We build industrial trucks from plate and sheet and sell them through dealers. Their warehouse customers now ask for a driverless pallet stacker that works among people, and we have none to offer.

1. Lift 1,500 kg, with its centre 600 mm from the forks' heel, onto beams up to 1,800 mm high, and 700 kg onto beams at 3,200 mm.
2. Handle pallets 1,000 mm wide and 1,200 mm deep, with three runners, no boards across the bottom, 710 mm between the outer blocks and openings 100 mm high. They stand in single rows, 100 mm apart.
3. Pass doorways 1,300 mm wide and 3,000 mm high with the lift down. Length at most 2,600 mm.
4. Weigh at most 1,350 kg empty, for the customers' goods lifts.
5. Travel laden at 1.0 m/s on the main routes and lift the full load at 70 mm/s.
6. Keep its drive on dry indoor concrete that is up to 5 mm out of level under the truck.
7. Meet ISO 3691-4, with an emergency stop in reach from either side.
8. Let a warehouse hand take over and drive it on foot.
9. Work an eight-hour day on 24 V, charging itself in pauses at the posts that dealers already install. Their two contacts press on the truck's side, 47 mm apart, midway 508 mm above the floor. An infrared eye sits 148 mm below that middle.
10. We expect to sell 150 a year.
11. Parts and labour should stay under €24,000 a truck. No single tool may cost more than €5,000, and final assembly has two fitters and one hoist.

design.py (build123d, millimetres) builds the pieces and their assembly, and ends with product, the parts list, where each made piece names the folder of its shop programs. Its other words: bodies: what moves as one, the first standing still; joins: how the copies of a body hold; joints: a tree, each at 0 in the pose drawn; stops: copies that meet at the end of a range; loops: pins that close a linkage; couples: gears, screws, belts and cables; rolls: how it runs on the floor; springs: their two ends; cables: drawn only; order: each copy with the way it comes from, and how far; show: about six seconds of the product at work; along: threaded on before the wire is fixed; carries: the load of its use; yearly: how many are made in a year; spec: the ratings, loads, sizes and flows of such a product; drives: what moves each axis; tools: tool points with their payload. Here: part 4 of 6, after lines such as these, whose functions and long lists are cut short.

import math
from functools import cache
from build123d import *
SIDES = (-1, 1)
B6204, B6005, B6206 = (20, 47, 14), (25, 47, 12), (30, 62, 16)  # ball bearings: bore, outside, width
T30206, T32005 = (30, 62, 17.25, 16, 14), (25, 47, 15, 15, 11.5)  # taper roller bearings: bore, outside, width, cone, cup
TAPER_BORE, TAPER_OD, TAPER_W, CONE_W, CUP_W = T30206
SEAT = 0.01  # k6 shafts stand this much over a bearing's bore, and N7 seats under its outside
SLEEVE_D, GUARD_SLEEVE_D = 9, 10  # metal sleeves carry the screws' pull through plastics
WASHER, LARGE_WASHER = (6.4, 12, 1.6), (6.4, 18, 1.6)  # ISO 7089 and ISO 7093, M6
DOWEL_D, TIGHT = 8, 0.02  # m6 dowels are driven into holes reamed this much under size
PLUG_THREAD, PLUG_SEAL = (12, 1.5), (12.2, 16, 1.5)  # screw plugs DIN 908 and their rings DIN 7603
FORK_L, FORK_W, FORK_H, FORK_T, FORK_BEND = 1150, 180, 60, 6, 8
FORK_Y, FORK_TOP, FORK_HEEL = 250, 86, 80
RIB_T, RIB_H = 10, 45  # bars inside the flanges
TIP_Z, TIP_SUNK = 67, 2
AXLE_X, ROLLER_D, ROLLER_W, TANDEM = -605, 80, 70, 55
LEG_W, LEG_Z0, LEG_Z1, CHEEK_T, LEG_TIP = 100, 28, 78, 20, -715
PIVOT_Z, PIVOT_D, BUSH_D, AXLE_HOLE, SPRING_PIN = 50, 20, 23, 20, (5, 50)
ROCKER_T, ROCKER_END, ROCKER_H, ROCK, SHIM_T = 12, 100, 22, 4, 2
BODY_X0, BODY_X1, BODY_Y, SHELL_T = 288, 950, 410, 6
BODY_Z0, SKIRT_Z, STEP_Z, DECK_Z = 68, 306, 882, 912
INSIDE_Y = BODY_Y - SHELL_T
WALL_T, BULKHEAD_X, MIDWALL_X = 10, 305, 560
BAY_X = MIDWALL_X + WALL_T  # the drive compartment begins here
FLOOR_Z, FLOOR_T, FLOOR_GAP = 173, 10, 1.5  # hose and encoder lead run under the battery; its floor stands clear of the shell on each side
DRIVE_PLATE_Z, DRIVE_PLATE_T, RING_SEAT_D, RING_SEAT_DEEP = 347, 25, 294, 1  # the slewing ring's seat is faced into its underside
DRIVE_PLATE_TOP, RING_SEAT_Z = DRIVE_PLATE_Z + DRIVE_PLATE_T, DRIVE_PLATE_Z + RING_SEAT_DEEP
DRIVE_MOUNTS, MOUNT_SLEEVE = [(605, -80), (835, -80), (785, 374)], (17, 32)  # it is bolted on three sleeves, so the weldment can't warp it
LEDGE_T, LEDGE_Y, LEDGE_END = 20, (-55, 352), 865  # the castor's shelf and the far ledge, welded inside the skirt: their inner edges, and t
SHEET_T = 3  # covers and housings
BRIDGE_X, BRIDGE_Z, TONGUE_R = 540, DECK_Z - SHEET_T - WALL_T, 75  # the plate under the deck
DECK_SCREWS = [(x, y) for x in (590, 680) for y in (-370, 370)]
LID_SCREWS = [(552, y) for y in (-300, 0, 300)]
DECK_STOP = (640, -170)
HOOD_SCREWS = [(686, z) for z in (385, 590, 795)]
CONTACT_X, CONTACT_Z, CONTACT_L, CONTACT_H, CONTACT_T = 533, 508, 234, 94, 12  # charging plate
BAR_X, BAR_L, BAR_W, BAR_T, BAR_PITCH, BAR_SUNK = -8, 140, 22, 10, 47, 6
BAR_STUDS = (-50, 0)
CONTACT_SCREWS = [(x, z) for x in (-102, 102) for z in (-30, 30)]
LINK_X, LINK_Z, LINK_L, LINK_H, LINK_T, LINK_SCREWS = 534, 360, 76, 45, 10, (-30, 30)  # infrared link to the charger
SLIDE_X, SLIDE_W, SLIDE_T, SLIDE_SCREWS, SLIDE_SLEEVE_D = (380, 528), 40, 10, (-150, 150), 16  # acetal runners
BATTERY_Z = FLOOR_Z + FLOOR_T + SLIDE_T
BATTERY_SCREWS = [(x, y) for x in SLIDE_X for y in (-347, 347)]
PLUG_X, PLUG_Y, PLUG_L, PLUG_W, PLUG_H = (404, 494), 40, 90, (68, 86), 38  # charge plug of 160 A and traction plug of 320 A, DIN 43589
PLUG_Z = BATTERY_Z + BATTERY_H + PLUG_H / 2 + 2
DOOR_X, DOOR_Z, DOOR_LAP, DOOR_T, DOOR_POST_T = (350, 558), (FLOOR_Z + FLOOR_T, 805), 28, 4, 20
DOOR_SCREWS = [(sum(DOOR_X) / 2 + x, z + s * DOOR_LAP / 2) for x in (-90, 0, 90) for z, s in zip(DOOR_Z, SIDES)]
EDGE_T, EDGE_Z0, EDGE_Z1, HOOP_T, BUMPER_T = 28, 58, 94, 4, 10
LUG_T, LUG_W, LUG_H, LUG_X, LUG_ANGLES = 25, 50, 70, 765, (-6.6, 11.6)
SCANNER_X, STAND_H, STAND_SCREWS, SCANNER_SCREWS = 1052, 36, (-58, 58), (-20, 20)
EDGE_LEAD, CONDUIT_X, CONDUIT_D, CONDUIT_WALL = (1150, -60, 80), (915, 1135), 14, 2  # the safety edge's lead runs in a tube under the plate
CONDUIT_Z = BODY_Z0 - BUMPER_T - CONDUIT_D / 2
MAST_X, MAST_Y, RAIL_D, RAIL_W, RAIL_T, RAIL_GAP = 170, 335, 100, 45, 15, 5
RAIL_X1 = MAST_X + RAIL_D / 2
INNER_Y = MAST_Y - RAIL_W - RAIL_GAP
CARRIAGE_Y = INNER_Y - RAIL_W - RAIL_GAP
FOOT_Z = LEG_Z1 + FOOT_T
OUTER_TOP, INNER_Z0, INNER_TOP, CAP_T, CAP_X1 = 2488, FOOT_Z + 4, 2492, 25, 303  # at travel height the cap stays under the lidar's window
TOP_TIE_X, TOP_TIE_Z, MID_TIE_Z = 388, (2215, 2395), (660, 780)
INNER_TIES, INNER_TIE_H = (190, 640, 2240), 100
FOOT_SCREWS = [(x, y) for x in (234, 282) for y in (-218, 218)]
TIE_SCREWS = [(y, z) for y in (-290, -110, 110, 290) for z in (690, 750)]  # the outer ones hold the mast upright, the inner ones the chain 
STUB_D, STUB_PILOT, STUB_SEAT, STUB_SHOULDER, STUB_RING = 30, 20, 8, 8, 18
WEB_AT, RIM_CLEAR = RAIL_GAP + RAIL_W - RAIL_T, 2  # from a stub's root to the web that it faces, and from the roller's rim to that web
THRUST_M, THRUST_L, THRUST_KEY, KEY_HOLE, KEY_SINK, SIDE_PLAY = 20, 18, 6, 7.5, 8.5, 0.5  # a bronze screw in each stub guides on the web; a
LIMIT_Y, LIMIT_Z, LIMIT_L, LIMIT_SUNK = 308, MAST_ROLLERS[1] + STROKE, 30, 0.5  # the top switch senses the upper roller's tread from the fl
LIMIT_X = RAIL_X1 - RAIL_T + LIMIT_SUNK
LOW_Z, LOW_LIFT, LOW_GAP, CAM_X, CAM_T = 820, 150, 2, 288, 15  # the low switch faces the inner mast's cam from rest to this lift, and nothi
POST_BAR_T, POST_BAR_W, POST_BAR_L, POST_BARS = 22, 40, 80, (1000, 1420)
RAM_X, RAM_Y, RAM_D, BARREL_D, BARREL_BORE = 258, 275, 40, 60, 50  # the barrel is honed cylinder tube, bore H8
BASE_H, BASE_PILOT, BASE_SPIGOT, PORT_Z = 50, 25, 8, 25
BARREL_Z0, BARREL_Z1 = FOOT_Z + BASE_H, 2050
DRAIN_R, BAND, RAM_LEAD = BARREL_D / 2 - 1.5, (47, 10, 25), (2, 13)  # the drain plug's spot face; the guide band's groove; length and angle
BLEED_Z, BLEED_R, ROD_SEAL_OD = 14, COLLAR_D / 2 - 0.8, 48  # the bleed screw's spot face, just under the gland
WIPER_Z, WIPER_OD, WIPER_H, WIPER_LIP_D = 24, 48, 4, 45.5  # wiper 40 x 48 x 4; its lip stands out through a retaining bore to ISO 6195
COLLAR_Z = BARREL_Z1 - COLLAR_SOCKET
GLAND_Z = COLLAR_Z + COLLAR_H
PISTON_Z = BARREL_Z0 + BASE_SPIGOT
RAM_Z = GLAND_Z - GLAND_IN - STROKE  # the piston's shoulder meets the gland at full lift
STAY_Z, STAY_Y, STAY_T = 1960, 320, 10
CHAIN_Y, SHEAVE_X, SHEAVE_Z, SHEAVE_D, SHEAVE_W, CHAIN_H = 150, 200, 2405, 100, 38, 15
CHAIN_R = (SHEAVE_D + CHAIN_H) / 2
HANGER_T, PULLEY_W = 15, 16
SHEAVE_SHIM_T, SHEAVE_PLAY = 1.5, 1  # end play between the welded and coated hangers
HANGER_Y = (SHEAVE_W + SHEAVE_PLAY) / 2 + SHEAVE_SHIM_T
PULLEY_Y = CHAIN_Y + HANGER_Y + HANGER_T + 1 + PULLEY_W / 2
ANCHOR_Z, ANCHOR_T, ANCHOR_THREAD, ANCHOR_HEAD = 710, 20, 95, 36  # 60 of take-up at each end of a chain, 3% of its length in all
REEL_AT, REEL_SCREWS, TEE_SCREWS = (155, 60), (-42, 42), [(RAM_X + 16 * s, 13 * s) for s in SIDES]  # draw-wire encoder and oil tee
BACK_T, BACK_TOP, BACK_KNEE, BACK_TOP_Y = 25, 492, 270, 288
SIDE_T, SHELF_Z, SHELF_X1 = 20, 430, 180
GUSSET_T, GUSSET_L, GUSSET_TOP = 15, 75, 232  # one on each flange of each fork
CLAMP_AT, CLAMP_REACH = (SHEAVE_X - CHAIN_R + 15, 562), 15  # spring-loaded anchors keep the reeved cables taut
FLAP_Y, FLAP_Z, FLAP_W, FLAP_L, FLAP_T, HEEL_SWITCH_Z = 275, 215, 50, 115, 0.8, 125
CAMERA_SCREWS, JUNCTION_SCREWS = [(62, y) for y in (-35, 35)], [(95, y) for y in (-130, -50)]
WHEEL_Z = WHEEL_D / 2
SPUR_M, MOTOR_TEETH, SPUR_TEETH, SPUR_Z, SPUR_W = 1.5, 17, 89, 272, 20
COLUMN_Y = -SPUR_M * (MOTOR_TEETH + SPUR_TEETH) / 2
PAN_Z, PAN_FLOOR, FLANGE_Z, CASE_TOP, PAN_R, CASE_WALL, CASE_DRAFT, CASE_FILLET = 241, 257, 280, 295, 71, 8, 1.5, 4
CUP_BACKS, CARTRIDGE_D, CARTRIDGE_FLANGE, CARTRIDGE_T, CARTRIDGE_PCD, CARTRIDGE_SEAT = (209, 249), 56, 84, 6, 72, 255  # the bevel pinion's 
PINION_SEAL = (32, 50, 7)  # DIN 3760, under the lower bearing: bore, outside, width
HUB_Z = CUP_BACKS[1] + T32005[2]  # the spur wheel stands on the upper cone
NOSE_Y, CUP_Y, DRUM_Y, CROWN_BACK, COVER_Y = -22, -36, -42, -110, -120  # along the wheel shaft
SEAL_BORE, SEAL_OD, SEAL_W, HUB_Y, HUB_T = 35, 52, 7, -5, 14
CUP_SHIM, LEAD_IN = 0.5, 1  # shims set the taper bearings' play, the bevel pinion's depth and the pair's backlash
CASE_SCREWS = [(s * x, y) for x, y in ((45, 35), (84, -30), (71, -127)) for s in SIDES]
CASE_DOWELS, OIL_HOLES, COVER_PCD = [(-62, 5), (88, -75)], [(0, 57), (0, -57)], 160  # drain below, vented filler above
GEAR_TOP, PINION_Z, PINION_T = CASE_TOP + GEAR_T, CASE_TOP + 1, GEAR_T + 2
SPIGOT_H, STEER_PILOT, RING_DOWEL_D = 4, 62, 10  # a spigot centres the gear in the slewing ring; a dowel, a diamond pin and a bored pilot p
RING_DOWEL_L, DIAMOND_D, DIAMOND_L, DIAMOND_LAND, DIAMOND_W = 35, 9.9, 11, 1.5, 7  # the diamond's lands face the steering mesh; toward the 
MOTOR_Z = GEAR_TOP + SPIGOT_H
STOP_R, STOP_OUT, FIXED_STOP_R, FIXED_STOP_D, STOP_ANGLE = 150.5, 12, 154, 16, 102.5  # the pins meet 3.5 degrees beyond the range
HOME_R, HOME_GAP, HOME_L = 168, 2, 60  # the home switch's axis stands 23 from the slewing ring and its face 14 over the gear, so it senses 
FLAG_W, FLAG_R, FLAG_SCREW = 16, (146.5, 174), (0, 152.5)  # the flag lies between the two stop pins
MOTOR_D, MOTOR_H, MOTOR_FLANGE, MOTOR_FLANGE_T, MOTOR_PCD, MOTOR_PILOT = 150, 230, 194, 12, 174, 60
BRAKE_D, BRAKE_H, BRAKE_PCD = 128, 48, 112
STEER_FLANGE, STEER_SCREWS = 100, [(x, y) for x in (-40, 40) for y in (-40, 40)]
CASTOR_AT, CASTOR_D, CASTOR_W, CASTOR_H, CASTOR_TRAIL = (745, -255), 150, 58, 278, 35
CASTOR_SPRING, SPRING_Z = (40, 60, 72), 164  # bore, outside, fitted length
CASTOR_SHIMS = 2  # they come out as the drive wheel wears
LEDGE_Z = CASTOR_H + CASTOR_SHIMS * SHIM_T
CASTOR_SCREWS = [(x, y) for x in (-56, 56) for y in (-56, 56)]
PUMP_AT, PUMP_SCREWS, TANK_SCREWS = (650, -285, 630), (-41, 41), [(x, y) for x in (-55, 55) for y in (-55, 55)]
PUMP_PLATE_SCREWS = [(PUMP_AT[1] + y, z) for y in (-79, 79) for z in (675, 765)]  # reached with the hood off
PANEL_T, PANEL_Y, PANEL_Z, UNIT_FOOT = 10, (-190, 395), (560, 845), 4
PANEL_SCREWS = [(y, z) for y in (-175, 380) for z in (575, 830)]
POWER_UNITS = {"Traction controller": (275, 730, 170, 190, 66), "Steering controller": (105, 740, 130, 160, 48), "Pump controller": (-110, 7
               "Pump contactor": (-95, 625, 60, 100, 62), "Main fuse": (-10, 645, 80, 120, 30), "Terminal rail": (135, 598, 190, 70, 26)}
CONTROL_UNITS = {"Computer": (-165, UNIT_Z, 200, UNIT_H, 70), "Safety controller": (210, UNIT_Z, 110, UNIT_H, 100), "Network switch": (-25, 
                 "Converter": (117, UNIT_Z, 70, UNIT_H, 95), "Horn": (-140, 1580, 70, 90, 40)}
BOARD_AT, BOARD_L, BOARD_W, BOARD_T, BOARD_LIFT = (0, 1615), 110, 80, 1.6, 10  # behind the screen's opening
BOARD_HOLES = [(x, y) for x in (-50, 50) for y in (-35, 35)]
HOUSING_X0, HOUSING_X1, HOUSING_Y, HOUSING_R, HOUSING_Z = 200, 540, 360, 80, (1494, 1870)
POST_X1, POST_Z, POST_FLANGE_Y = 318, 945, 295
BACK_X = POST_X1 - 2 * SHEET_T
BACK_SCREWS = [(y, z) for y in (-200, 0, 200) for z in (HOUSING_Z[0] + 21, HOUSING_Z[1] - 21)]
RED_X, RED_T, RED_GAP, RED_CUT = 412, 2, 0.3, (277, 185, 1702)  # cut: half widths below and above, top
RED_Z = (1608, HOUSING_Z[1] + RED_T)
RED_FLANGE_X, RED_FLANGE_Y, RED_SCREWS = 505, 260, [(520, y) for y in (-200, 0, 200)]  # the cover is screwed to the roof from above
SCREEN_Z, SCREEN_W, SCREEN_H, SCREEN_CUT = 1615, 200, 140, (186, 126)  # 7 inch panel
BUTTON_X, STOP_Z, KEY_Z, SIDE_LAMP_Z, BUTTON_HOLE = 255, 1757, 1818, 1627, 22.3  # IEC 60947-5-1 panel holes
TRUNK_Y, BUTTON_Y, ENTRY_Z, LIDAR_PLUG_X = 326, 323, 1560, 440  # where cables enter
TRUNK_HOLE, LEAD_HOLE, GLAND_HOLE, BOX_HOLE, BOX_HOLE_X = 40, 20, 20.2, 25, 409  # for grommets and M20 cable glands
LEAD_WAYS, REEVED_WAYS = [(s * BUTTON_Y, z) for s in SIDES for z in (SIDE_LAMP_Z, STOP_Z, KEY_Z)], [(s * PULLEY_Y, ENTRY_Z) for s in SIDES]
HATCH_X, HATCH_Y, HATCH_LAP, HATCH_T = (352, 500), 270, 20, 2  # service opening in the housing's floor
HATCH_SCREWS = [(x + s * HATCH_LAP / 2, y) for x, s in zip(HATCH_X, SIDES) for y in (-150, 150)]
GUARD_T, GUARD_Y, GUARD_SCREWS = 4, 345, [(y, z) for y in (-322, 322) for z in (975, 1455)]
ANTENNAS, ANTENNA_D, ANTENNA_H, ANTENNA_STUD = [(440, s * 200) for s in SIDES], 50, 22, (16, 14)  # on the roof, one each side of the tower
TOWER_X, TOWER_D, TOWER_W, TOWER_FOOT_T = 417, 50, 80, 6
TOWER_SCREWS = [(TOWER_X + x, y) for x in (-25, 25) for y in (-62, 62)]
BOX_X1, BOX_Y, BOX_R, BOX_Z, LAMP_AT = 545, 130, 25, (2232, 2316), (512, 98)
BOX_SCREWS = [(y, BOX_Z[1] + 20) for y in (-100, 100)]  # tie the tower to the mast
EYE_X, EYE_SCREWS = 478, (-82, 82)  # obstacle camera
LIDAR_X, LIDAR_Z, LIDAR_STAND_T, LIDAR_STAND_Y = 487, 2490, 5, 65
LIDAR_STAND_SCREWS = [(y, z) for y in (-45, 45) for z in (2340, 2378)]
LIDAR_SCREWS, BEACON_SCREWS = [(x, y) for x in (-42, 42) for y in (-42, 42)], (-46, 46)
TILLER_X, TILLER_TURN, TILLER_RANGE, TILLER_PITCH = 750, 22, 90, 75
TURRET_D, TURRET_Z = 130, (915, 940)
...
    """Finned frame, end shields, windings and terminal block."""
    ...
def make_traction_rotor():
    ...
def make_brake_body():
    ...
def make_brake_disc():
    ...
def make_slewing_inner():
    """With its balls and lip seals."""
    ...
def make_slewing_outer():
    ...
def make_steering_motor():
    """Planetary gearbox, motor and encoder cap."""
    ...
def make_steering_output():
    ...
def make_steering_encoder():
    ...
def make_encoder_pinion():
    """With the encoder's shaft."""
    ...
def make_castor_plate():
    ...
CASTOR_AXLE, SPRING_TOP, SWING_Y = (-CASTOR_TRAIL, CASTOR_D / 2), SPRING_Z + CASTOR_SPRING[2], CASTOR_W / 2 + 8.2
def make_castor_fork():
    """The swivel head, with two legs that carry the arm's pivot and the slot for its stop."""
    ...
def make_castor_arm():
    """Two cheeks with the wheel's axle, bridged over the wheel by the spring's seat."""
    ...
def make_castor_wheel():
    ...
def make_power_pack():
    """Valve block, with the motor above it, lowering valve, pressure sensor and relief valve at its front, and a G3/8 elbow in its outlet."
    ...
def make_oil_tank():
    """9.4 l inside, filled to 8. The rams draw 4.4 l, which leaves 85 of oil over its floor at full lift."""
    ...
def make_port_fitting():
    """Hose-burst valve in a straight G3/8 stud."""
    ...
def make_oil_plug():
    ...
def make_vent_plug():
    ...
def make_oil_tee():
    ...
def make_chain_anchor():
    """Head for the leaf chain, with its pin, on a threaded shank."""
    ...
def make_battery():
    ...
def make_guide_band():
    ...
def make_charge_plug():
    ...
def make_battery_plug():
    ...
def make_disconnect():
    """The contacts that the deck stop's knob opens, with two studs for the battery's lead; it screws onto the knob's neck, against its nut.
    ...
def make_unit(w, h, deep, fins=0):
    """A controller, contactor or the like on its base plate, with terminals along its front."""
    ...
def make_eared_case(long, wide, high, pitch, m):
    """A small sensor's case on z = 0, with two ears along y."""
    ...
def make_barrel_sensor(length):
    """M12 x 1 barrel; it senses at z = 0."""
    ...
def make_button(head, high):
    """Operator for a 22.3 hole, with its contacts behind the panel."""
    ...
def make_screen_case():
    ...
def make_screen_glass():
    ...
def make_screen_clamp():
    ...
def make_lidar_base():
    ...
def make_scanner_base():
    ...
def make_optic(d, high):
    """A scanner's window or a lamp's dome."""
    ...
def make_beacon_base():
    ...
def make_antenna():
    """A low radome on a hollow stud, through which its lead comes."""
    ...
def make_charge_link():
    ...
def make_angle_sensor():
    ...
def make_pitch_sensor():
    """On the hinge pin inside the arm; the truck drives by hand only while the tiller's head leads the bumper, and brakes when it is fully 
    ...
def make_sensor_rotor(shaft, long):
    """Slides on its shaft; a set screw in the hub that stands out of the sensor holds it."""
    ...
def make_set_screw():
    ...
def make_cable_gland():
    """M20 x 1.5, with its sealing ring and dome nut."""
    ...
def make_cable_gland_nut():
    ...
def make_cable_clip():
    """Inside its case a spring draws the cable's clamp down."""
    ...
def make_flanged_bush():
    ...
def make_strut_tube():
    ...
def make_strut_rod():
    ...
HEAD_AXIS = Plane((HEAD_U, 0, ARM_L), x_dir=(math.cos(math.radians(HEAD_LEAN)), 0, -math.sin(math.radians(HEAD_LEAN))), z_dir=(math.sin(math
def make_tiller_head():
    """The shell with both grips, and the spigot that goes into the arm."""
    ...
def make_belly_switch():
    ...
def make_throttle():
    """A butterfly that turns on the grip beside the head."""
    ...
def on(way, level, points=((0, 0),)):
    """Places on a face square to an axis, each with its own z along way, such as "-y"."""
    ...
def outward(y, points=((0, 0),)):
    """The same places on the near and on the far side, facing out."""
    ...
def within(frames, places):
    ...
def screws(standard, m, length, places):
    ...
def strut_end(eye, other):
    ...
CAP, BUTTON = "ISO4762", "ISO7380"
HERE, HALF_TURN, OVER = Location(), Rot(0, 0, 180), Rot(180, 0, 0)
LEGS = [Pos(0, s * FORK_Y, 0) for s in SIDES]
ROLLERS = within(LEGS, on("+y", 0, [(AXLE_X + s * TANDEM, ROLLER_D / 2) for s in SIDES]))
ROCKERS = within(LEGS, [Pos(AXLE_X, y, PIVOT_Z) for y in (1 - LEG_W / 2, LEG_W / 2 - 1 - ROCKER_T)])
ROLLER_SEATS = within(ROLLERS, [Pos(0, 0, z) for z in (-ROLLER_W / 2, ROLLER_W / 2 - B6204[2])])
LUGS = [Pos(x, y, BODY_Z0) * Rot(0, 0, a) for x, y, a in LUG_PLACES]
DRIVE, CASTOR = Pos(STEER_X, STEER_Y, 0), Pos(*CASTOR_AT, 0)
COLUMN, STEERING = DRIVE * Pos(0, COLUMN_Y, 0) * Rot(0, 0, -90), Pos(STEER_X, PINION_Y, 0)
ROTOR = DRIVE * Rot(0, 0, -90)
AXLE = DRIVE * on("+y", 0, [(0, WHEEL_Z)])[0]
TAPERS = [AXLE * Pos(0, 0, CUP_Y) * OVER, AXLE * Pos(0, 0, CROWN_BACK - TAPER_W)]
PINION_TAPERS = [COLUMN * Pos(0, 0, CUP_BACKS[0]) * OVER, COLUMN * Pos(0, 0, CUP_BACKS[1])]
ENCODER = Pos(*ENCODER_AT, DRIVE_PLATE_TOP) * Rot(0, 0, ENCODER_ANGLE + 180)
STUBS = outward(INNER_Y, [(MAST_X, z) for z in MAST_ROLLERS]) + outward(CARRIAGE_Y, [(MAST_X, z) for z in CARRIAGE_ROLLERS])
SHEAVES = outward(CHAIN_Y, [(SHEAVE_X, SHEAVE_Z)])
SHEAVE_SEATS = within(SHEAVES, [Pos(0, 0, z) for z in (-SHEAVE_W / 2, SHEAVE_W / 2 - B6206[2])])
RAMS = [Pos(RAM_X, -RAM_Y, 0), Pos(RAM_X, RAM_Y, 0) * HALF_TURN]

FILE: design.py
ANCHORS = [Pos(SHEAVE_X + x, s * CHAIN_Y, z) for x, z in ((CHAIN_R, ANCHOR_Z), (-CHAIN_R, SHELF_Z)) for s in SIDES]
CONTACTS, LINK = on("-y", -BODY_Y, [(CONTACT_X, CONTACT_Z), (LINK_X, LINK_Z)])
BARS = [CONTACTS * Pos(BAR_X, s * BAR_PITCH / 2, 0) for s in SIDES]
NECK_TOP = Pos(TILLER_X, 0, BRIDGE_Z)
NECK_SEATS = [NECK_TOP * Pos(0, 0, z) for z in (-NECK_H, -B6005[2])]
TILLER = Pos(TILLER_X, 0, 0) * Rot(0, 0, TILLER_TURN)
HINGE = TILLER * Pos(HINGE_U, 0, HINGE_Z)
SENSOR_ROTORS = [NECK_SEATS[0] * Pos(0, 0, -14), HINGE * on("-y", PITCH_SENSOR_V[1])[0] * Rot(0, 0, -90)]
SCREEN, BOARD = Pos(HOUSING_X1, 0, SCREEN_Z), on("+x", BACK_X, [BOARD_AT])[0]
STOPS, SIDE_LAMPS, KEY = outward(HOUSING_Y, [(BUTTON_X, STOP_Z)]), outward(HOUSING_Y, [(BUTTON_X, SIDE_LAMP_Z)]), on("-y", -HOUSING_Y, [(BUTTON_X, KEY_Z)])
DECK_BUTTON, TOWER_LAMP = on("+z", DECK_Z, [DECK_STOP]), on("-z", BOX_Z[0], [LAMP_AT])
BEHIND_PANEL = Pos(0, 0, -SHEET_T - 6)
BEACON = on("-z", LIDAR_Z - LIDAR_STAND_T, [(LIDAR_X, 0)])[0]
SCANNER = Pos(SCANNER_X, 0, BODY_Z0 + STAND_H)
PANEL_X, BACK_FACE, BAY_FLOOR = BAY_X + PANEL_T, BACK_X + SHEET_T, FLOOR_Z + FLOOR_T
BLEEDS = within(RAMS, on("-y", -BLEED_R, [(0, COLLAR_Z + BLEED_Z)]))
CLAMPS = on("+y", SIDE_T - CARRIAGE_Y, [CLAMP_AT]) + on("-y", CARRIAGE_Y - SIDE_T, [CLAMP_AT])
BAR_SEATS, CONTACT_SEATS = within(BARS, on("-z", 0, [(x, 0) for x in BAR_STUDS])), within([CONTACTS], on("+z", CONTACT_T - BAR_SUNK, CONTACT_SCREWS))
DRAIN, FILLER = within([AXLE], on("-z", COVER_Y - 10, OIL_HOLES))
DRAINS = [DRAIN, *within(RAMS, on("-y", -DRAIN_R, [(0, FOOT_Z + PORT_Z)]))]
SLIDES = [Pos(x, 0, BAY_FLOOR) for x in SLIDE_X]


def power_unit(name, fins=0):
    y, z, *size = POWER_UNITS[name]
    return Pos(PANEL_X, y, z) * make_unit(*size, fins)


def control_unit(name, fins=0):
    y, z, *size = CONTROL_UNITS[name]
    return Pos(BACK_FACE, y, z) * make_unit(*size, fins)


if __name__ == "__main__":
    assembly = Compound(children=[
        *[leg * make_leg_bar() for leg in LEGS],  # Leg bar
        *[at * make_leg_cheek() for at in within(LEGS, [Pos(0, -LEG_W / 2 - CHEEK_T, 0), Pos(0, LEG_W / 2, 0)])],  # Leg cheek
        Pos(BULKHEAD_X, 0, 0) * make_bulkhead(),  # Bulkhead-1
        Pos(MIDWALL_X, 0, 0) * make_mid_wall(),  # Mid wall-1
        Pos(0, 0, FLOOR_Z) * make_battery_floor(),  # Battery floor-1
        Pos(0, -120, 0) * make_drive_gusset(),  # Drive gusset-1
        Pos(0, 0, LEDGE_Z) * make_castor_shelf(),  # Castor shelf-1
        Pos(0, 0, LEDGE_Z) * make_drive_ledge(),  # Drive ledge-1
        HERE * make_body_shell(),  # Body shell-1
        HERE * make_door_post(),  # Door post-1
        Pos(MIDWALL_X, 0, 0) * make_edge_trim(),  # Edge trim-1
        Pos(0, 0, BRIDGE_Z) * make_tiller_bridge(),  # Tiller bridge-1
        *[at * make_bumper_lug() for at in LUGS],  # Bumper lug
        *screws(CAP, 8, 16, [LUGS[2] * on("+x", LUG_T / 2, [(0, 40)])[0]]),  # Earth screw

        *[at * make_rocker() for at in ROCKERS],  # Rocker
        *[at * on("+y", 0)[0] * make_ring(PIVOT_D, BUSH_D, ROCKER_T) for at in ROCKERS],  # Rocker bush
        *[at * make_rocker_pin() for at in within(LEGS, on("+y", 0, [(AXLE_X, PIVOT_Z)]))],  # Rocker pin
        *[at * make_dowel(*SPRING_PIN) for at in within(LEGS, on("+z", LEG_Z0, [(AXLE_X, s * (LEG_W + CHEEK_T) / 2) for s in SIDES]))],  # Spring pin
        *[at * make_dowel(*SPRING_PIN) for at in within(ROCKERS, on("+z", ROCKER_H - 1 - SPRING_PIN[1], [(s * TANDEM, ROCKER_T / 2) for s in SIDES]))],  # Spring pin
        *[at * make_roller_axle() for at in ROLLERS],  # Roller axle
        *[at * make_load_roller() for at in ROLLERS],  # Load roller
        *[at * make_inner_ring(B6204) for at in ROLLER_SEATS],  # Roller bearing inner
        *[at * make_outer_ring(B6204) for at in ROLLER_SEATS],  # Roller bearing outer
        *[at * Pos(0, 0, B6204[2] - ROLLER_W / 2) * make_ring(20.2, 26, ROLLER_W - 2 * B6204[2]) for at in ROLLERS],  # Roller spacer
        *[at * make_ring(20.1, 28, SHIM_T) for at in within(ROLLERS, [Pos(0, 0, -ROLLER_W / 2 - SHIM_T), Pos(0, 0, ROLLER_W / 2)])],  # Roller shim
        *[CASTOR * Pos(0, 0, CASTOR_H + k * SHIM_T) * make_castor_shim() for k in range(CASTOR_SHIMS)],  # Castor shim
        CASTOR * make_castor_plate(),  # Castor plate-1
        CASTOR * make_castor_fork(),  # Castor fork-1
        CASTOR * make_castor_arm(),  # Castor arm-1
        CASTOR * Pos(-CASTOR_TRAIL, 0, SPRING_Z) * make_ring(*CASTOR_SPRING),  # Castor spring-1
        CASTOR * on("+y", 0, [CASTOR_AXLE])[0] * make_castor_wheel(),  # Castor wheel-1
        *screws(CAP, 10, 25, within([CASTOR], on("-z", CASTOR_H - 8, CASTOR_SCREWS))),  # Castor screw

        Pos(0, 0, DRIVE_PLATE_Z) * make_drive_plate(),  # Drive plate-1
        *[at * make_ring(*MOUNT_SLEEVE, DRIVE_PLATE_Z - LEDGE_Z - LEDGE_T) for at in on("+z", LEDGE_Z + LEDGE_T, DRIVE_MOUNTS)],  # Mount sleeve
        *screws(CAP, 16, 90, on("+z", DRIVE_PLATE_TOP, DRIVE_MOUNTS)),  # Mount screw
        DRIVE * make_gear_case(),  # Gear case-1
        AXLE * Pos(0, 0, COVER_Y) * make_gear_cover(),  # Gear cover-1
        AXLE * Pos(0, 0, COVER_Y + 3.5) * make_o_ring(134, 3),  # Cover seal-1
        *screws(CAP, 6, 20, within([AXLE], on("-z", COVER_Y - 10, COVER_SCREWS))),  # Cover screw
        *[at * make_ring(*PLUG_SEAL) for at in [*DRAINS, FILLER]],  # Plug seal
        *[at * Pos(0, 0, PLUG_SEAL[2]) * make_oil_plug() for at in DRAINS],  # Oil plug
        FILLER * Pos(0, 0, PLUG_SEAL[2]) * make_vent_plug(),  # Vent plug-1
        AXLE * make_wheel_shaft(),  # Wheel shaft-1
        AXLE * Pos(0, 0, NOSE_Y - SEAL_W) * make_ring(SEAL_BORE, SEAL_OD, SEAL_W),  # Shaft seal-1
        *[at * make_taper_cup(T30206) for at in TAPERS],  # Wheel bearing cup
        *[at * Pos(0, 0, -CUP_SHIM) * make_ring(50, TAPER_OD - 0.2, CUP_SHIM) for at in TAPERS],  # Wheel bearing shim
        *[at * make_taper_cone(T30206) for at in TAPERS],  # Wheel bearing cone
        AXLE * Pos(0, 0, COLUMN_Y) * OVER * make_crown_wheel(),  # Crown wheel-1
        AXLE * Pos(TAPER_BORE / 2 - WHEEL_KEY[4], 0, 0) * make_key(WHEEL_KEY),  # Crown key-1
        AXLE * Pos(0, 0, SHAFT_CLIP) * OVER * make_circlip(30),  # Wheel shaft circlip-1
        AXLE * make_drive_wheel(),  # Drive wheel-1
        *screws(CAP, 10, 25, within([AXLE], on("+z", HUB_Y + 12, WHEEL_SCREWS))),  # Wheel screw
        COLUMN * Pos(0, 0, WHEEL_Z) * make_bevel_pinion(),  # Bevel pinion-1
        COLUMN * Pos(0, 0, CARTRIDGE_END) * make_ring(*PINION_SEAL),  # Pinion seal-1
        *[at * make_taper_cone(T32005) for at in PINION_TAPERS],  # Pinion bearing inner
        *[at * make_taper_cup(T32005) for at in PINION_TAPERS],  # Pinion bearing outer
        COLUMN * Pos(0, 0, CUP_BACKS[0]) * make_pinion_spacer(),  # Pinion spacer-1
        COLUMN * Pos(0, 0, CUP_BACKS[1] - CUP_SHIM) * make_ring(25.1, 35, CUP_SHIM),  # Pinion shim-1
        COLUMN * Pos(0, 0, CARTRIDGE_Z) * make_pinion_cartridge(),  # Pinion cartridge-1
        COLUMN * Pos(0, 0, CARTRIDGE_SEAT) * make_cartridge_shim(),  # Cartridge shim-1
        *screws(CAP, 6, 16, within([COLUMN], on("+z", CARTRIDGE_Z + CARTRIDGE_T, CARTRIDGE_SCREWS))),  # Cartridge screw
        COLUMN * Pos(0, 0, HUB_Z) * make_spur_wheel(),  # Spur wheel-1
        COLUMN * Pos(SPUR_BORE / 2 - SPUR_KEY[4], 0, 0) * make_key(SPUR_KEY),  # Spur key-1
        COLUMN * Pos(0, 0, SPUR_Z + SPUR_W) * make_ring(*SHAFT_WASHER),  # Pinion washer-1
        COLUMN * Pos(0, 0, SPUR_Z + SPUR_W + SHAFT_WASHER[2]) * make_nut(16, thin=SHAFT_NUT_H),  # Pinion nut-1
        DRIVE * Pos(0, 0, CASE_TOP) * make_steering_gear(),  # Steering gear-1
        *[at * make_dowel(DOWEL_D, 24) for at in within([DRIVE], on("+z", CASE_TOP - 12, CASE_DOWELS))],  # Case dowel
        *screws(CAP, 10, 25, within([DRIVE], on("+z", GEAR_TOP - 11, CASE_SCREWS))),  # Case screw
        *[at * make_dowel(DOWEL_D, 32) for at in within([DRIVE], on("-z", GEAR_TOP + STOP_OUT, STOP_PINS))],  # Steering stop
        DRIVE * Pos(0, 0, GEAR_TOP) * make_home_flag(),  # Home flag-1
        *screws(CAP, 5, 20, [DRIVE * Pos(*FLAG_SCREW, GEAR_TOP + STOP_OUT)]),  # Flag screw
        *[at * make_dowel(FIXED_STOP_D, 50) for at in on("-z", DRIVE_PLATE_TOP, STEER_STOPS)],  # Fixed stop
        DRIVE * Pos(0, 0, GEAR_TOP) * make_slewing_inner(),  # Slewing ring inner-1
        DRIVE * Pos(0, 0, GEAR_TOP) * make_slewing_outer(),  # Slewing ring outer-1
        *screws(CAP, 8, 30, within([DRIVE], on("+z", RING_SEAT_Z - 11, RING_INNER_SCREWS))),  # Inner ring screw
        *screws(CAP, 10, 45, on("+z", DRIVE_PLATE_TOP, RING_OUTER_SCREWS)),  # Outer ring screw
        on("-z", DRIVE_PLATE_TOP, RING_DOWELS)[0] * make_dowel(RING_DOWEL_D, RING_DOWEL_L),  # Ring dowel-1
        on("-z", DRIVE_PLATE_TOP, RING_DOWELS)[1] * make_diamond_pin(),  # Diamond pin-1
        DRIVE * Pos(0, 0, MOTOR_Z) * make_traction_stator(),  # Traction stator-1
        ROTOR * Pos(0, 0, MOTOR_Z) * make_traction_rotor(),  # Traction rotor-1
        *screws(CAP, 8, 20, within([DRIVE], on("+z", MOTOR_Z + MOTOR_FLANGE_T, MOTOR_SCREWS))),  # Motor screw
        ROTOR * Pos(0, 0, SPUR_Z - 1) * make_motor_pinion(),  # Motor pinion-1
        ROTOR * Pos(6 - MOTOR_KEY[4], 0, 0) * make_key(MOTOR_KEY),  # Motor key-1
        ROTOR * Pos(0, 0, SPUR_Z - 1) * OVER * make_circlip(12),  # Motor circlip-1
        DRIVE * Pos(0, 0, MOTOR_Z + MOTOR_H) * make_brake_body(),  # Brake body-1
        ROTOR * Pos(0, 0, MOTOR_Z + MOTOR_H) * make_brake_disc(),  # Brake disc-1
        ROTOR * Pos(10 - BRAKE_KEY[4], 0, 0) * make_key(BRAKE_KEY),  # Brake key-1
        ROTOR * Pos(0, 0, MOTOR_Z + MOTOR_H + BRAKE_HUB) * make_circlip(20),  # Brake circlip-1
        *screws(CAP, 6, 60, within([DRIVE], on("+z", MOTOR_Z + MOTOR_H + BRAKE_H, pcd(BRAKE_PCD, 3, 60)))),  # Brake screw
        STEERING * Pos(0, 0, DRIVE_PLATE_TOP) * make_steering_motor(),  # Steering motor-1
        STEERING * Pos(0, 0, DRIVE_PLATE_TOP) * make_steering_output(),  # Steering output-1
        STEERING * Pos(0, 0, PINION_Z) * make_steering_pinion(),  # Steering pinion-1
        STEERING * Pos(10 - STEER_KEY[4], 0, 0) * make_key(STEER_KEY),  # Steering key-1
        STEERING * Pos(0, 0, PINION_Z) * OVER * make_circlip(20),  # Steering circlip-1
        *screws(CAP, 8, 30, within([STEERING], on("+z", DRIVE_PLATE_TOP + 12, STEER_SCREWS))),  # Steering motor screw
        ENCODER * make_steering_encoder(),  # Steering encoder-1
        ENCODER * make_encoder_pinion(),  # Encoder pinion-1
        *screws(CAP, 6, 16, on("+z", DRIVE_PLATE_TOP + 5, ENCODER_HOLES)),  # Steering encoder screw
        Pos(*HOME_SWITCH, HOME_Z) * make_barrel_sensor(HOME_L),  # Home switch-1
        Pos(*HOME_SWITCH, DRIVE_PLATE_TOP) * make_nut(12),  # Sensor nut-1

        Pos(0, 0, LEG_Z1) * make_mast_foot(),  # Mast foot-1
        Pos(MAST_X, -MAST_Y, FOOT_Z) * make_near_rail(),  # Near rail-1
        Pos(MAST_X, MAST_Y, FOOT_Z) * HALF_TURN * make_far_rail(),  # Far rail-1
        HERE * make_mid_tie(),  # Mid tie-1
        HERE * make_top_tie(),  # Top tie-1
        *[at * make_anchor_lug() for at in ANCHORS[:2]],  # Anchor lug
        *[Pos(RAIL_X1, s * MAST_Y, z) * turn * make_post_bar() for s, turn in zip(SIDES, (OVER, HERE)) for z in POST_BARS],  # Post bar
        *screws(CAP, 12, 40, on("+z", FOOT_Z, FOOT_SCREWS)),  # Foot screw
        *screws(CAP, 12, 25, on("+x", BULKHEAD_X + WALL_T, TIE_SCREWS)),  # Tie screw
        on("+x", LIMIT_X, [(LIMIT_Y, LIMIT_Z)])[0] * make_barrel_sensor(LIMIT_L),  # Limit switch-1
        on("+x", CAM_X + LOW_GAP, [(0, LOW_Z)])[0] * make_barrel_sensor(45),  # Low switch-1
        *[at * make_nut(12) for at in on("+x", RAIL_X1, [(LIMIT_Y, LIMIT_Z)]) + on("+x", BULKHEAD_X + WALL_T, [(0, LOW_Z)])],  # Sensor nut
        *[at * Pos(0, 0, FOOT_Z) * make_cylinder_base() for at in RAMS],  # Cylinder base
        *[at * Pos(0, 0, BARREL_Z0) * make_barrel() for at in RAMS],  # Barrel
        *[at * Pos(0, 0, COLLAR_Z) * make_cylinder_collar() for at in RAMS],  # Cylinder collar
        *[Pos(RAIL_X1, s * RAM_Y, STAY_Z) * turn * make_cylinder_stay() for s, turn in zip(SIDES, (OVER, HERE))],  # Cylinder stay
        *screws(CAP, 6, 16, on("+x", RAIL_X1 + STAY_T, [(s * (STAY_Y + 3), STAY_Z + z) for s in SIDES for z in (-15, 15)])),  # Stay screw
        *[at * Pos(0, 0, GLAND_Z) * make_gland() for at in RAMS],  # Gland
        *[at * Pos(0, 0, GLAND_Z - 5.5) * make_o_ring(54, 2) for at in RAMS],  # Gland seal
        *[at * Pos(0, 0, GLAND_Z + 8.5) * make_ring(RAM_D - 1, ROD_SEAL_OD, 7) for at in RAMS],  # Rod seal
        *[at * make_ring(6.7, 11, 1) for at in BLEEDS],  # Bleed seal
        *screws(CAP, 6, 8, within(BLEEDS, [Pos(0, 0, 1)])),  # Bleed screw
        *[at * Pos(0, 0, GLAND_Z + WIPER_Z) * make_ring(RAM_D - 1, WIPER_OD, WIPER_H) for at in RAMS],  # Wiper
        *[at * Pos(0, 0, PISTON_Z) * make_piston() for at in RAMS],  # Piston
        *[at * Pos(0, 0, PISTON_Z + BAND[1] + 0.1) * make_guide_band() for at in RAMS],  # Guide band
        *[at * Pos(0, 0, RAM_Z) * make_ram() for at in RAMS],  # Ram
        *screws(CAP, 16, 50, [at * Pos(0, 0, INNER_TOP + CAP_T) for at in RAMS]),  # Ram screw
        *[at * make_port_fitting() for at in within(RAMS, on("+y", BARREL_D / 2 - 3, [(0, FOOT_Z + PORT_Z)]))],  # Burst valve
        Pos(RAM_X, 0, FOOT_Z) * make_oil_tee(),  # Oil tee-1
        *screws(CAP, 6, 50, on("+z", FOOT_Z + 40, TEE_SCREWS)),  # Tee screw
        Pos(*REEL_AT, FOOT_Z) * make_eared_case(64, 64, 70, 84, 6),  # Height encoder-1
        *screws(CAP, 6, 16, on("+z", FOOT_Z + 4, moved_by([(0, y) for y in REEL_SCREWS], *REEL_AT))),  # Encoder screw

        *[Pos(MAST_X, s * INNER_Y, INNER_Z0) * turn * make_inner_rail() for s, turn in zip(SIDES, (HERE, HALF_TURN))],  # Inner rail
        *[Pos(RAIL_X1, 0, z) * make_inner_tie() for z in INNER_TIES],  # Inner tie
        HERE * make_low_cam(),  # Low cam-1
        Pos(0, 0, INNER_TOP) * make_mast_cap(),  # Mast cap-1
        *[Pos(SHEAVE_X, s * CHAIN_Y + y, SHEAVE_Z) * make_sheave_hanger() for s in SIDES for y in (-HANGER_Y - HANGER_T, HANGER_Y)],  # Sheave hanger
        *[at * make_stub_axle() for at in STUBS],  # Stub axle
        *[at * Pos(0, 0, WEB_AT - SIDE_PLAY) * make_thrust_screw() for at in STUBS],  # Thrust screw
        *[at * Pos(0, 0, STUB_SHOULDER) * make_ring(STUB_D, 42, STUB_RING) for at in STUBS],  # Mast roller inner
        *[at * Pos(0, 0, STUB_SHOULDER) * make_mast_roller() for at in STUBS],  # Mast roller
        *[at * Pos(0, 0, STUB_END) * make_circlip(30) for at in STUBS],  # Roller circlip
        *[at * make_sheave_pin() for at in SHEAVES],  # Sheave pin
        *[at * make_sheave() for at in SHEAVES],  # Sheave
        *[at * make_inner_ring(B6206) for at in SHEAVE_SEATS],  # Sheave bearing inner
        *[at * make_outer_ring(B6206) for at in SHEAVE_SEATS],  # Sheave bearing outer
        *[at * make_ring(30.1, 42, SHEAVE_SHIM_T) for at in within(SHEAVES, [Pos(0, 0, -SHEAVE_W / 2 - SHEAVE_SHIM_T), Pos(0, 0, SHEAVE_W / 2)])],  # Sheave shim
        *[at * Pos(0, 0, PULLEY_Y - CHAIN_Y) * make_cable_pulley() for at in SHEAVES],  # Cable pulley
        *[at * Pos(0, 0, PIN_CLIP) * make_circlip(30) for at in SHEAVES],  # Sheave circlip
        *[at * make_chain_anchor() for at in ANCHORS],  # Chain anchor
        *[at * make_nut(16) for at in within(ANCHORS, [Pos(0, 0, ANCHOR_T)])],  # Anchor lock nut
        *[at * OVER * make_nut(16) for at in ANCHORS],  # Anchor nut

        *[leg * make_fork() for leg in LEGS],  # Fork
        *[leg * make_fork_nose() for leg in LEGS],  # Fork nose
        *[at * make_fork_rib() for at in within(LEGS, [Pos(0, FORK_T - FORK_W / 2, 0), Pos(0, FORK_W / 2 - FORK_T - RIB_T, 0)])],  # Fork rib
        HERE * make_carriage_back(),  # Carriage back-1
        *[Pos(0, y, 0) * make_carriage_side() for y in (-CARRIAGE_Y, CARRIAGE_Y - SIDE_T)],  # Carriage side
        Pos(0, 0, SHELF_Z) * make_carriage_shelf(),  # Carriage shelf-1
        *[Pos(x, s * (FORK_Y + side * (FORK_W + GUSSET_T) / 2) - GUSSET_T / 2, 0) * make_fork_gusset() for s in SIDES for side, x in zip(SIDES, (BACK_T, 0))],  # Fork gusset
        *[at * make_cable_clip() for at in CLAMPS],  # Cable clip
        *screws(CAP, 5, 10, within(CLAMPS, [Pos(0, 0, 1.6)])),  # Clip screw
        *[Pos(0, s * FLAP_Y, FLAP_Z) * make_heel_flap() for s in SIDES],  # Heel flap

        *screws(BUTTON, 5, 8, on("-x", -FLAP_T, [(s * FLAP_Y + y, FLAP_Z - 10) for s in SIDES for y in (-14, 14)])),  # Flap screw
        *[at * make_barrel_sensor(45) for at in on("+x", 0.5, [(s * FLAP_Y, HEEL_SWITCH_Z) for s in SIDES])],  # Heel switch
        *[at * make_barrel_sensor(45) for at in on("+x", TIP_SUNK - FORK_L, [(s * FORK_Y, TIP_Z) for s in SIDES])],  # Tip sensor
        *[at * make_nut(12) for x, y, z in ((BACK_T, FLAP_Y, HEEL_SWITCH_Z), (FORK_T - FORK_L, FORK_Y, TIP_Z)) for at in on("+x", x, [(s * y, z) for s in SIDES])],  # Sensor nut
        Pos(CAMERA_SCREWS[0][0], 0, SHELF_Z) * OVER * make_eared_case(54, 56, 70, 70, 6),  # Pallet camera-1
        *screws(CAP, 6, 16, on("-z", SHELF_Z - 4, CAMERA_SCREWS)),  # Camera screw
        *screws(CAP, 6, 16, on("-z", SHELF_Z, [REEL_AT])),  # Wire screw
        Pos(JUNCTION_SCREWS[0][0], -90, SHELF_Z + ANCHOR_T) * make_eared_case(62, 50, 32, 80, 6),  # Junction box-1
        *screws(CAP, 6, 16, on("+z", SHELF_Z + ANCHOR_T + 4, JUNCTION_SCREWS)),  # Junction screw

        Pos(*PUMP_AT) * make_power_pack(),  # Power pack-1
        Pos(*PUMP_AT) * make_oil_tank(),  # Oil tank-1
        *screws(CAP, 6, 70, within([Pos(*PUMP_AT)], on("+z", 30, TANK_SCREWS))),  # Tank screw
        Pos(BAY_X, 0, 0) * make_pump_plate(),  # Pump plate-1
        *screws(CAP, 10, 25, on("-x", BAY_X, PUMP_BOLTS)),  # Pump screw
        *screws(CAP, 8, 20, on("+x", BAY_X + WALL_T, PUMP_PLATE_SCREWS)),  # Pump plate screw
        Pos(BAY_X, 0, 0) * make_power_panel(),  # Power panel-1
        *screws(CAP, 6, 20, on("+x", PANEL_X, PANEL_SCREWS)),  # Panel screw
        power_unit("Traction controller", 1),  # Traction controller-1
        power_unit("Steering controller", 1),  # Steering controller-1
        power_unit("Pump controller", 1),  # Pump controller-1
        power_unit("Main contactor"),  # Main contactor-1
        power_unit("Pump contactor"),  # Pump contactor-1
        power_unit("Main fuse"),  # Main fuse-1
        power_unit("Terminal rail"),  # Terminal rail-1
        *screws(CAP, 5, 12, on("+x", PANEL_X + UNIT_FOOT, unit_holes(POWER_UNITS))),  # Power unit screw
        *[at * make_battery_slide() for at in SLIDES],  # Battery slide
        *[at * make_sunk_screw(20) for at in within(SLIDES, on("+z", SLIDE_T - 0.5, [(0, y) for y in SLIDE_SCREWS]))],  # Slide screw
        *[at * make_ring(10.5, SLIDE_SLEEVE_D, SLIDE_T) for at in on("+z", BAY_FLOOR, BATTERY_SCREWS)],  # Slide sleeve
        Pos(0, 0, BATTERY_Z) * make_battery(),  # Battery-1
        *screws(CAP, 10, 30, on("+z", BATTERY_Z + 8, BATTERY_SCREWS)),  # Battery screw
        Pos(PLUG_X[0], PLUG_Y, PLUG_Z) * make_charge_plug(),  # Charge plug-1
        Pos(PLUG_X[1], PLUG_Y, PLUG_Z) * make_battery_plug(),  # Battery plug-1
        Pos(0, BODY_Y, 0) * make_battery_door(),  # Battery door-1
        *screws(BUTTON, 6, 10, on("+y", BODY_Y + DOOR_T, DOOR_SCREWS)),  # Door screw
        CONTACTS * make_contact_block(),  # Contact block-1
        *[at * Pos(0, 0, CONTACT_T - BAR_SUNK) * make_contact_bar() for at in BARS],  # Contact bar
        *[at * OVER * make_ring(6.2, SLEEVE_D, CONTACT_T - BAR_SUNK) for at in BAR_SEATS],  # Bar sleeve
        *[at * OVER * make_ring(6.2, SLEEVE_D, CONTACT_T - BAR_SUNK) for at in CONTACT_SEATS],  # Contact sleeve
        *[at * make_ring(*WASHER) for at in BAR_SEATS + CONTACT_SEATS],  # Contact washer
        *screws(CAP, 6, 16, within(BAR_SEATS, [Pos(0, 0, WASHER[2])])),  # Bar screw
        *screws(BUTTON, 6, 16, within(CONTACT_SEATS, [Pos(0, 0, WASHER[2])])),  # Contact screw
        LINK * make_charge_link(),  # Charger link-1
        *screws(CAP, 4, 10, within([LINK], on("+z", 5, [(x, 0) for x in LINK_SCREWS]))),  # Link screw

        Pos(0, 0, BODY_Z0 - BUMPER_T) * make_bumper_plate(),  # Bumper plate-1
        HERE * make_bumper_hoop(),  # Bumper hoop-1
        Pos(0, EDGE_LEAD[1], CONDUIT_Z) * make_edge_conduit(),  # Edge conduit-1
        HERE * make_safety_edge(),  # Safety edge-1
        *screws(CAP, 10, 25, [at * Pos(0, 0, -BUMPER_T) * OVER for at in LUGS]),  # Bumper screw
        Pos(SCANNER_X, 0, BODY_Z0) * make_scanner_stand(),  # Scanner stand-1
        *screws(BUTTON, 6, 10, on("+z", BODY_Z0 + SHEET_T, [(SCANNER_X, y) for y in STAND_SCREWS])),  # Stand screw
        SCANNER * make_scanner_base(),  # Scanner-1
        SCANNER * Pos(0, 0, 50) * make_optic(54, 38),  # Scanner window-1
        *screws(CAP, 4, 10, within([SCANNER], on("-z", -SHEET_T, [(x, 0) for x in SCANNER_SCREWS]))),  # Scanner screw

        HERE * make_hood(),  # Hood-1
        *[Pos(x, s * INSIDE_Y, z) * turn * make_hood_tab() for s, turn in zip(SIDES, (HERE, OVER)) for x, z in HOOD_SCREWS],  # Hood tab
        *screws(BUTTON, 5, 12, outward(BODY_Y, HOOD_SCREWS)),  # Hood screw
        Pos(0, 0, DECK_Z - SHEET_T) * make_deck(),  # Deck-1
        HERE * make_battery_lid(),  # Battery lid-1
        *screws(BUTTON, 6, 12, on("+z", DECK_Z, DECK_SCREWS)),  # Deck screw
        *screws(BUTTON, 6, 12, on("+z", DECK_Z, LID_SCREWS)),  # Lid screw
        DECK_BUTTON[0] * make_button(60, 52),  # Deck stop-1
        DECK_BUTTON[0] * BEHIND_PANEL * make_ring(22, 29, 6),  # Deck stop nut-1
        DECK_BUTTON[0] * make_disconnect(),  # Battery switch-1

        NECK_TOP * make_tiller_neck(),  # Tiller neck-1
        *screws(CAP, 6, 16, on("-z", BRIDGE_Z - 10, NECK_SCREWS)),  # Neck screw
        *[at * make_inner_ring(B6005) for at in NECK_SEATS],  # Neck bearing inner
        *[at * make_outer_ring(B6005) for at in NECK_SEATS],  # Neck bearing outer
        NECK_TOP * make_tiller_spindle(),  # Tiller spindle-1
        NECK_SEATS[0] * OVER * make_circlip(25),  # Spindle circlip-1
        NECK_SEATS[0] * make_angle_sensor(),  # Angle sensor-1
        SENSOR_ROTORS[0] * make_sensor_rotor(B6005[0], 10),  # Angle sensor rotor-1
        *screws(CAP, 4, 20, within(NECK_SEATS[:1], on("-z", -14, ANGLE_SCREWS))),  # Angle sensor screw
        TILLER * Pos(0, 0, TURRET_Z[0]) * make_turret(),  # Turret-1
        TILLER * Pos(TURRET_STOP_R, 0, TURRET_Z[1] - 40) * make_dowel(TURRET_STOP_D, 40),  # Turret stop-1
        *[HINGE * Pos(0, v, 0) * make_tiller_yoke() for v in (-YOKE_V - YOKE_T, YOKE_V)],  # Tiller yoke
        *[HINGE * at * make_yoke_pin() for at in on("+y", 0, YOKE_PINS)],  # Yoke pin
        *screws(BUTTON, 6, 16, within([HINGE], outward(YOKE_V + YOKE_T, YOKE_PINS))),  # Yoke screw
        *[HINGE * at * make_pitch_pin() for at in on("+y", 0, PITCH_PINS)],  # Pitch pin
        *screws(BUTTON, 8, 10, within([HINGE], outward(YOKE_V + YOKE_T, PITCH_PINS))),  # Pitch screw
        HINGE * make_pitch_sensor(),  # Pitch sensor-1
        SENSOR_ROTORS[1] * make_sensor_rotor(HINGE_D, PITCH_SENSOR_V[1] - PITCH_SENSOR_V[0]),  # Pitch sensor rotor-1
        *[at * on("+x", d / 2 + 3, [(0, -HUB_OUT / 2)])[0] * make_set_screw() for at, d in zip(SENSOR_ROTORS, (B6005[0] + SEAT, HINGE_D - 0.04))],  # Rotor screw
        *screws(BUTTON, 4, 10, within([HINGE], on("-x", ARM_WEB, PITCH_SENSOR_SCREWS))),  # Pitch sensor screw
        HINGE * make_tiller_arm(),  # Tiller arm-1
        HINGE * make_arm_cover(),  # Arm cover-1
        *[HINGE * at * OVER * make_flanged_bush() for at in outward(ARM_W / 2 + 0.9)],  # Arm bush
        strut_end(STRUT_HIGH, STRUT_LOW) * make_strut_tube(),  # Gas spring tube-1
        strut_end(STRUT_LOW, STRUT_HIGH) * make_strut_rod(),  # Gas spring rod-1
        *screws(CAP, 6, 90, within([HINGE], on("-y", -YOKE_V - YOKE_T, [STRUT_LOW]))),  # Low strut screw
        *screws(CAP, 6, 70, within([HINGE], on("-y", -ARM_W / 2, [STRUT_HIGH]))),  # High strut screw
        *[HINGE * at * make_nut(6, 1.8) for at in on("+y", YOKE_V + YOKE_T, [STRUT_LOW]) + on("+y", ARM_W / 2, [STRUT_HIGH])],  # Strut nut
        *[HINGE * at * make_ring(6.2, 10, YOKE_V - 3) for at in outward(3, [STRUT_LOW])],  # Low sleeve
        *[HINGE * at * make_ring(6.2, 10, (ARM_W - HIGH_EYE_ROOM) / 2 - ARM_T) for at in outward(HIGH_EYE_ROOM / 2, [STRUT_HIGH])],  # High sleeve
        HINGE * make_tiller_head(),  # Tiller head-1
        HINGE * make_belly_switch(),  # Belly switch-1
        *[HINGE * HEAD_AXIS.location * Pos(0, s * 60, GRIP_HIGH) * make_throttle() for s in SIDES],  # Throttle
        *screws(BUTTON, 6, 16, within([HINGE], outward(ARM_W / 2, HEAD_SCREWS))),  # Head screw

        HERE * make_housing(),  # Housing-1
        Pos(0, 0, HOUSING_Z[0]) * make_housing_floor(),  # Housing floor-1
        Pos(0, 0, HOUSING_Z[0] - HATCH_T) * make_hatch(),  # Hatch-1
        *[at * make_clinch_nut(5) for at in on("+z", HOUSING_Z[0] + SHEET_T, HATCH_SCREWS)],  # Hatch clinch nut
        *screws(BUTTON, 5, 8, on("-z", HOUSING_Z[0] - HATCH_T, HATCH_SCREWS)),  # Hatch screw
        Pos(0, 0, HOUSING_Z[1]) * OVER * make_housing_roof(),  # Housing roof-1
        Pos(BACK_X, 0, 0) * make_housing_back(),  # Housing back-1
        *screws(BUTTON, 5, 10, on("-x", BACK_X, BACK_SCREWS)),  # Back screw
        *[at * make_clinch_nut(5) for at in on("+x", POST_X1, sorted(BACK_SCREWS, key=lambda p: p[1])) + on("-x", BACK_X, unit_holes(CONTROL_UNITS))
          + on("-z", BOX_Z[1] - SHEET_T, [(EYE_X, y) for y in EYE_SCREWS])],  # Small clinch nut
        *[at * make_clinch_nut(6) for at in on("-x", POST_X1 - SHEET_T, GUARD_SCREWS) + on("-z", HOUSING_Z[1] - SHEET_T, TOWER_SCREWS)],  # Large clinch nut
        on("+x", BACK_X, [(TRUNK_Y, ENTRY_Z)])[0] * make_grommet(TRUNK_HOLE, 32),  # Trunk grommet-1
        *[at * make_grommet(LEAD_HOLE, 12) for at in on("+x", BACK_X, LEAD_WAYS)],  # Grommet
        *[at * make_cable_gland() for at in on("-x", BACK_X, REEVED_WAYS)],  # Cable gland
        *[at * make_cable_gland_nut() for at in on("+x", BACK_FACE, REEVED_WAYS)],  # Cable gland nut
        *screws(BUTTON, 8, 20, outward(HOUSING_Y, POST_HOLES)),  # Post screw
        Pos(-RED_GAP, 0, 0) * make_red_cover(),  # Red cover-1
        *[at * make_clinch_nut(5) for at in on("-z", HOUSING_Z[1] - SHEET_T, RED_SCREWS)],  # Roof clinch nut
        *[at * make_antenna() for at in on("+z", HOUSING_Z[1], ANTENNAS)],  # Antenna
        *[at * make_nut(ANTENNA_STUD[0], thin=6) for at in on("-z", HOUSING_Z[1] - SHEET_T, ANTENNAS)],  # Antenna nut
        *screws(BUTTON, 5, 10, on("+z", RED_Z[1], RED_SCREWS)),  # Red cover screw
        SCREEN * make_screen_case(),  # Screen-1
        SCREEN * make_screen_glass(),  # Screen glass-1
        SCREEN * make_screen_clamp(),  # Screen clamp-1
        *[at * make_ring(BUTTON_HOLE, 60, 1) for at in STOPS],  # Stop plate
        *[at * Pos(0, 0, 1) * make_button(40, 39) for at in STOPS],  # Stop button
        *[at * BEHIND_PANEL * make_ring(22, 29, 6) for at in STOPS],  # Stop button nut
        *[at * make_button(29.5, 13) for at in SIDE_LAMPS + TOWER_LAMP],  # Green lamp
        *[at * BEHIND_PANEL * make_ring(22, 29, 6) for at in SIDE_LAMPS + TOWER_LAMP],  # Green lamp nut
        KEY[0] * make_button(29.5, 22),  # Key switch-1
        KEY[0] * BEHIND_PANEL * make_ring(22, 29, 6),  # Key switch nut-1
        control_unit("Computer", 1),  # Computer-1
        control_unit("Safety controller"),  # Safety controller-1
        control_unit("Network switch"),  # Network switch-1
        control_unit("Converter", 1),  # Converter-1
        control_unit("Horn"),  # Horn-1
        *screws(CAP, 5, 10, on("+x", BACK_FACE + UNIT_FOOT, unit_holes(CONTROL_UNITS))),  # Control unit screw
        *[BOARD * Pos(*p, 0) * make_ring(3, 4.2, BOARD_LIFT) for p in BOARD_HOLES],  # Board standoff
        BOARD * Pos(0, 0, BOARD_LIFT) * make_io_board(),  # IO board-1
        *screws(CAP, 3, 8, within([BOARD], on("+z", BOARD_LIFT + BOARD_T, BOARD_HOLES))),  # Board screw
        Pos(POST_X1, 0, 0) * make_mast_guard(),  # Mast guard-1
        *screws(BUTTON, 6, 16, on("+x", POST_X1 + GUARD_T + LARGE_WASHER[2], GUARD_SCREWS)),  # Guard screw
        *[at * make_ring(*LARGE_WASHER) for at in on("+x", POST_X1 + GUARD_T, GUARD_SCREWS)],  # Guard washer
        *[at * make_ring(6.2, GUARD_SLEEVE_D, GUARD_T) for at in on("+x", POST_X1, GUARD_SCREWS)],  # Guard sleeve

        Pos(0, 0, HOUSING_Z[1]) * make_tower_foot(),  # Tower foot-1
        Pos(TOWER_X, 0, HOUSING_Z[1] + TOWER_FOOT_T) * make_tower(),  # Tower-1
        *screws(CAP, 6, 16, on("+z", HOUSING_Z[1] + TOWER_FOOT_T, TOWER_SCREWS)),  # Tower screw
        HERE * make_sensor_box(),  # Sensor box-1
        Pos(0, 0, BOX_Z[0]) * make_box_floor(),  # Box floor-1
        Pos(0, 0, BOX_Z[1] - SHEET_T) * make_box_roof(),  # Box roof-1
        Pos(BOX_HOLE_X, 0, BOX_Z[1] - SHEET_T) * make_grommet(BOX_HOLE, 20),  # Box grommet-1
        *screws(CAP, 6, 12, on("+x", TOP_TIE_X + SHEET_T, BOX_SCREWS)),  # Box screw
        Pos(EYE_X, 0, BOX_Z[1]) * make_eared_case(140, 108, 68, 164, 5),  # Obstacle camera-1
        *screws(CAP, 5, 10, on("+z", BOX_Z[1] + 4, [(EYE_X, y) for y in EYE_SCREWS])),  # Obstacle camera screw
        HERE * make_lidar_stand(),  # Lidar stand-1
        *screws(CAP, 8, 16, on("+x", TOP_TIE_X + LIDAR_STAND_T, LIDAR_STAND_SCREWS)),  # Lidar stand screw
        Pos(LIDAR_X, 0, LIDAR_Z) * make_lidar_base(),  # Lidar-1
        Pos(LIDAR_X, 0, LIDAR_Z + 108) * make_optic(90, 48),  # Lidar window-1
        *screws(CAP, 5, 12, on("-z", LIDAR_Z - LIDAR_STAND_T, moved_by(LIDAR_SCREWS, LIDAR_X, 0))),  # Lidar screw
        BEACON * make_beacon_base(),  # Beacon-1
        BEACON * Pos(0, 0, 14) * make_optic(74, 70),  # Beacon dome-1
        *screws(CAP, 4, 8, within([BEACON], on("+z", 4, [(0, y) for y in BEACON_SCREWS]))),  # Beacon screw
    ])


# The product
GREY, RED, BLACK = "#33373a paint", "#d8341a paint", "#17181a plastic"
S235, S355, DC01, C45, ALLOY, CASED = "mild steel S235", "structural steel S355", "steel DC01", "steel C45", "alloy steel 42CrMo4", "case-hardening steel 16MnCr5"
HARD, S450 = "bearing steel 100Cr6", "structural steel S450"  # S450 for the outer rails, whose tracks are pressed hardest
UP, DOWN, FRONT, REAR, NEAR, FAR = (0, 0, 1), (0, 0, -1), (1, 0, 0), (-1, 0, 0), (0, -1, 0), (0, 1, 0)
ACROSS = (*polar(1, TILLER_TURN + 90), 0)  # the tiller's pitch axis
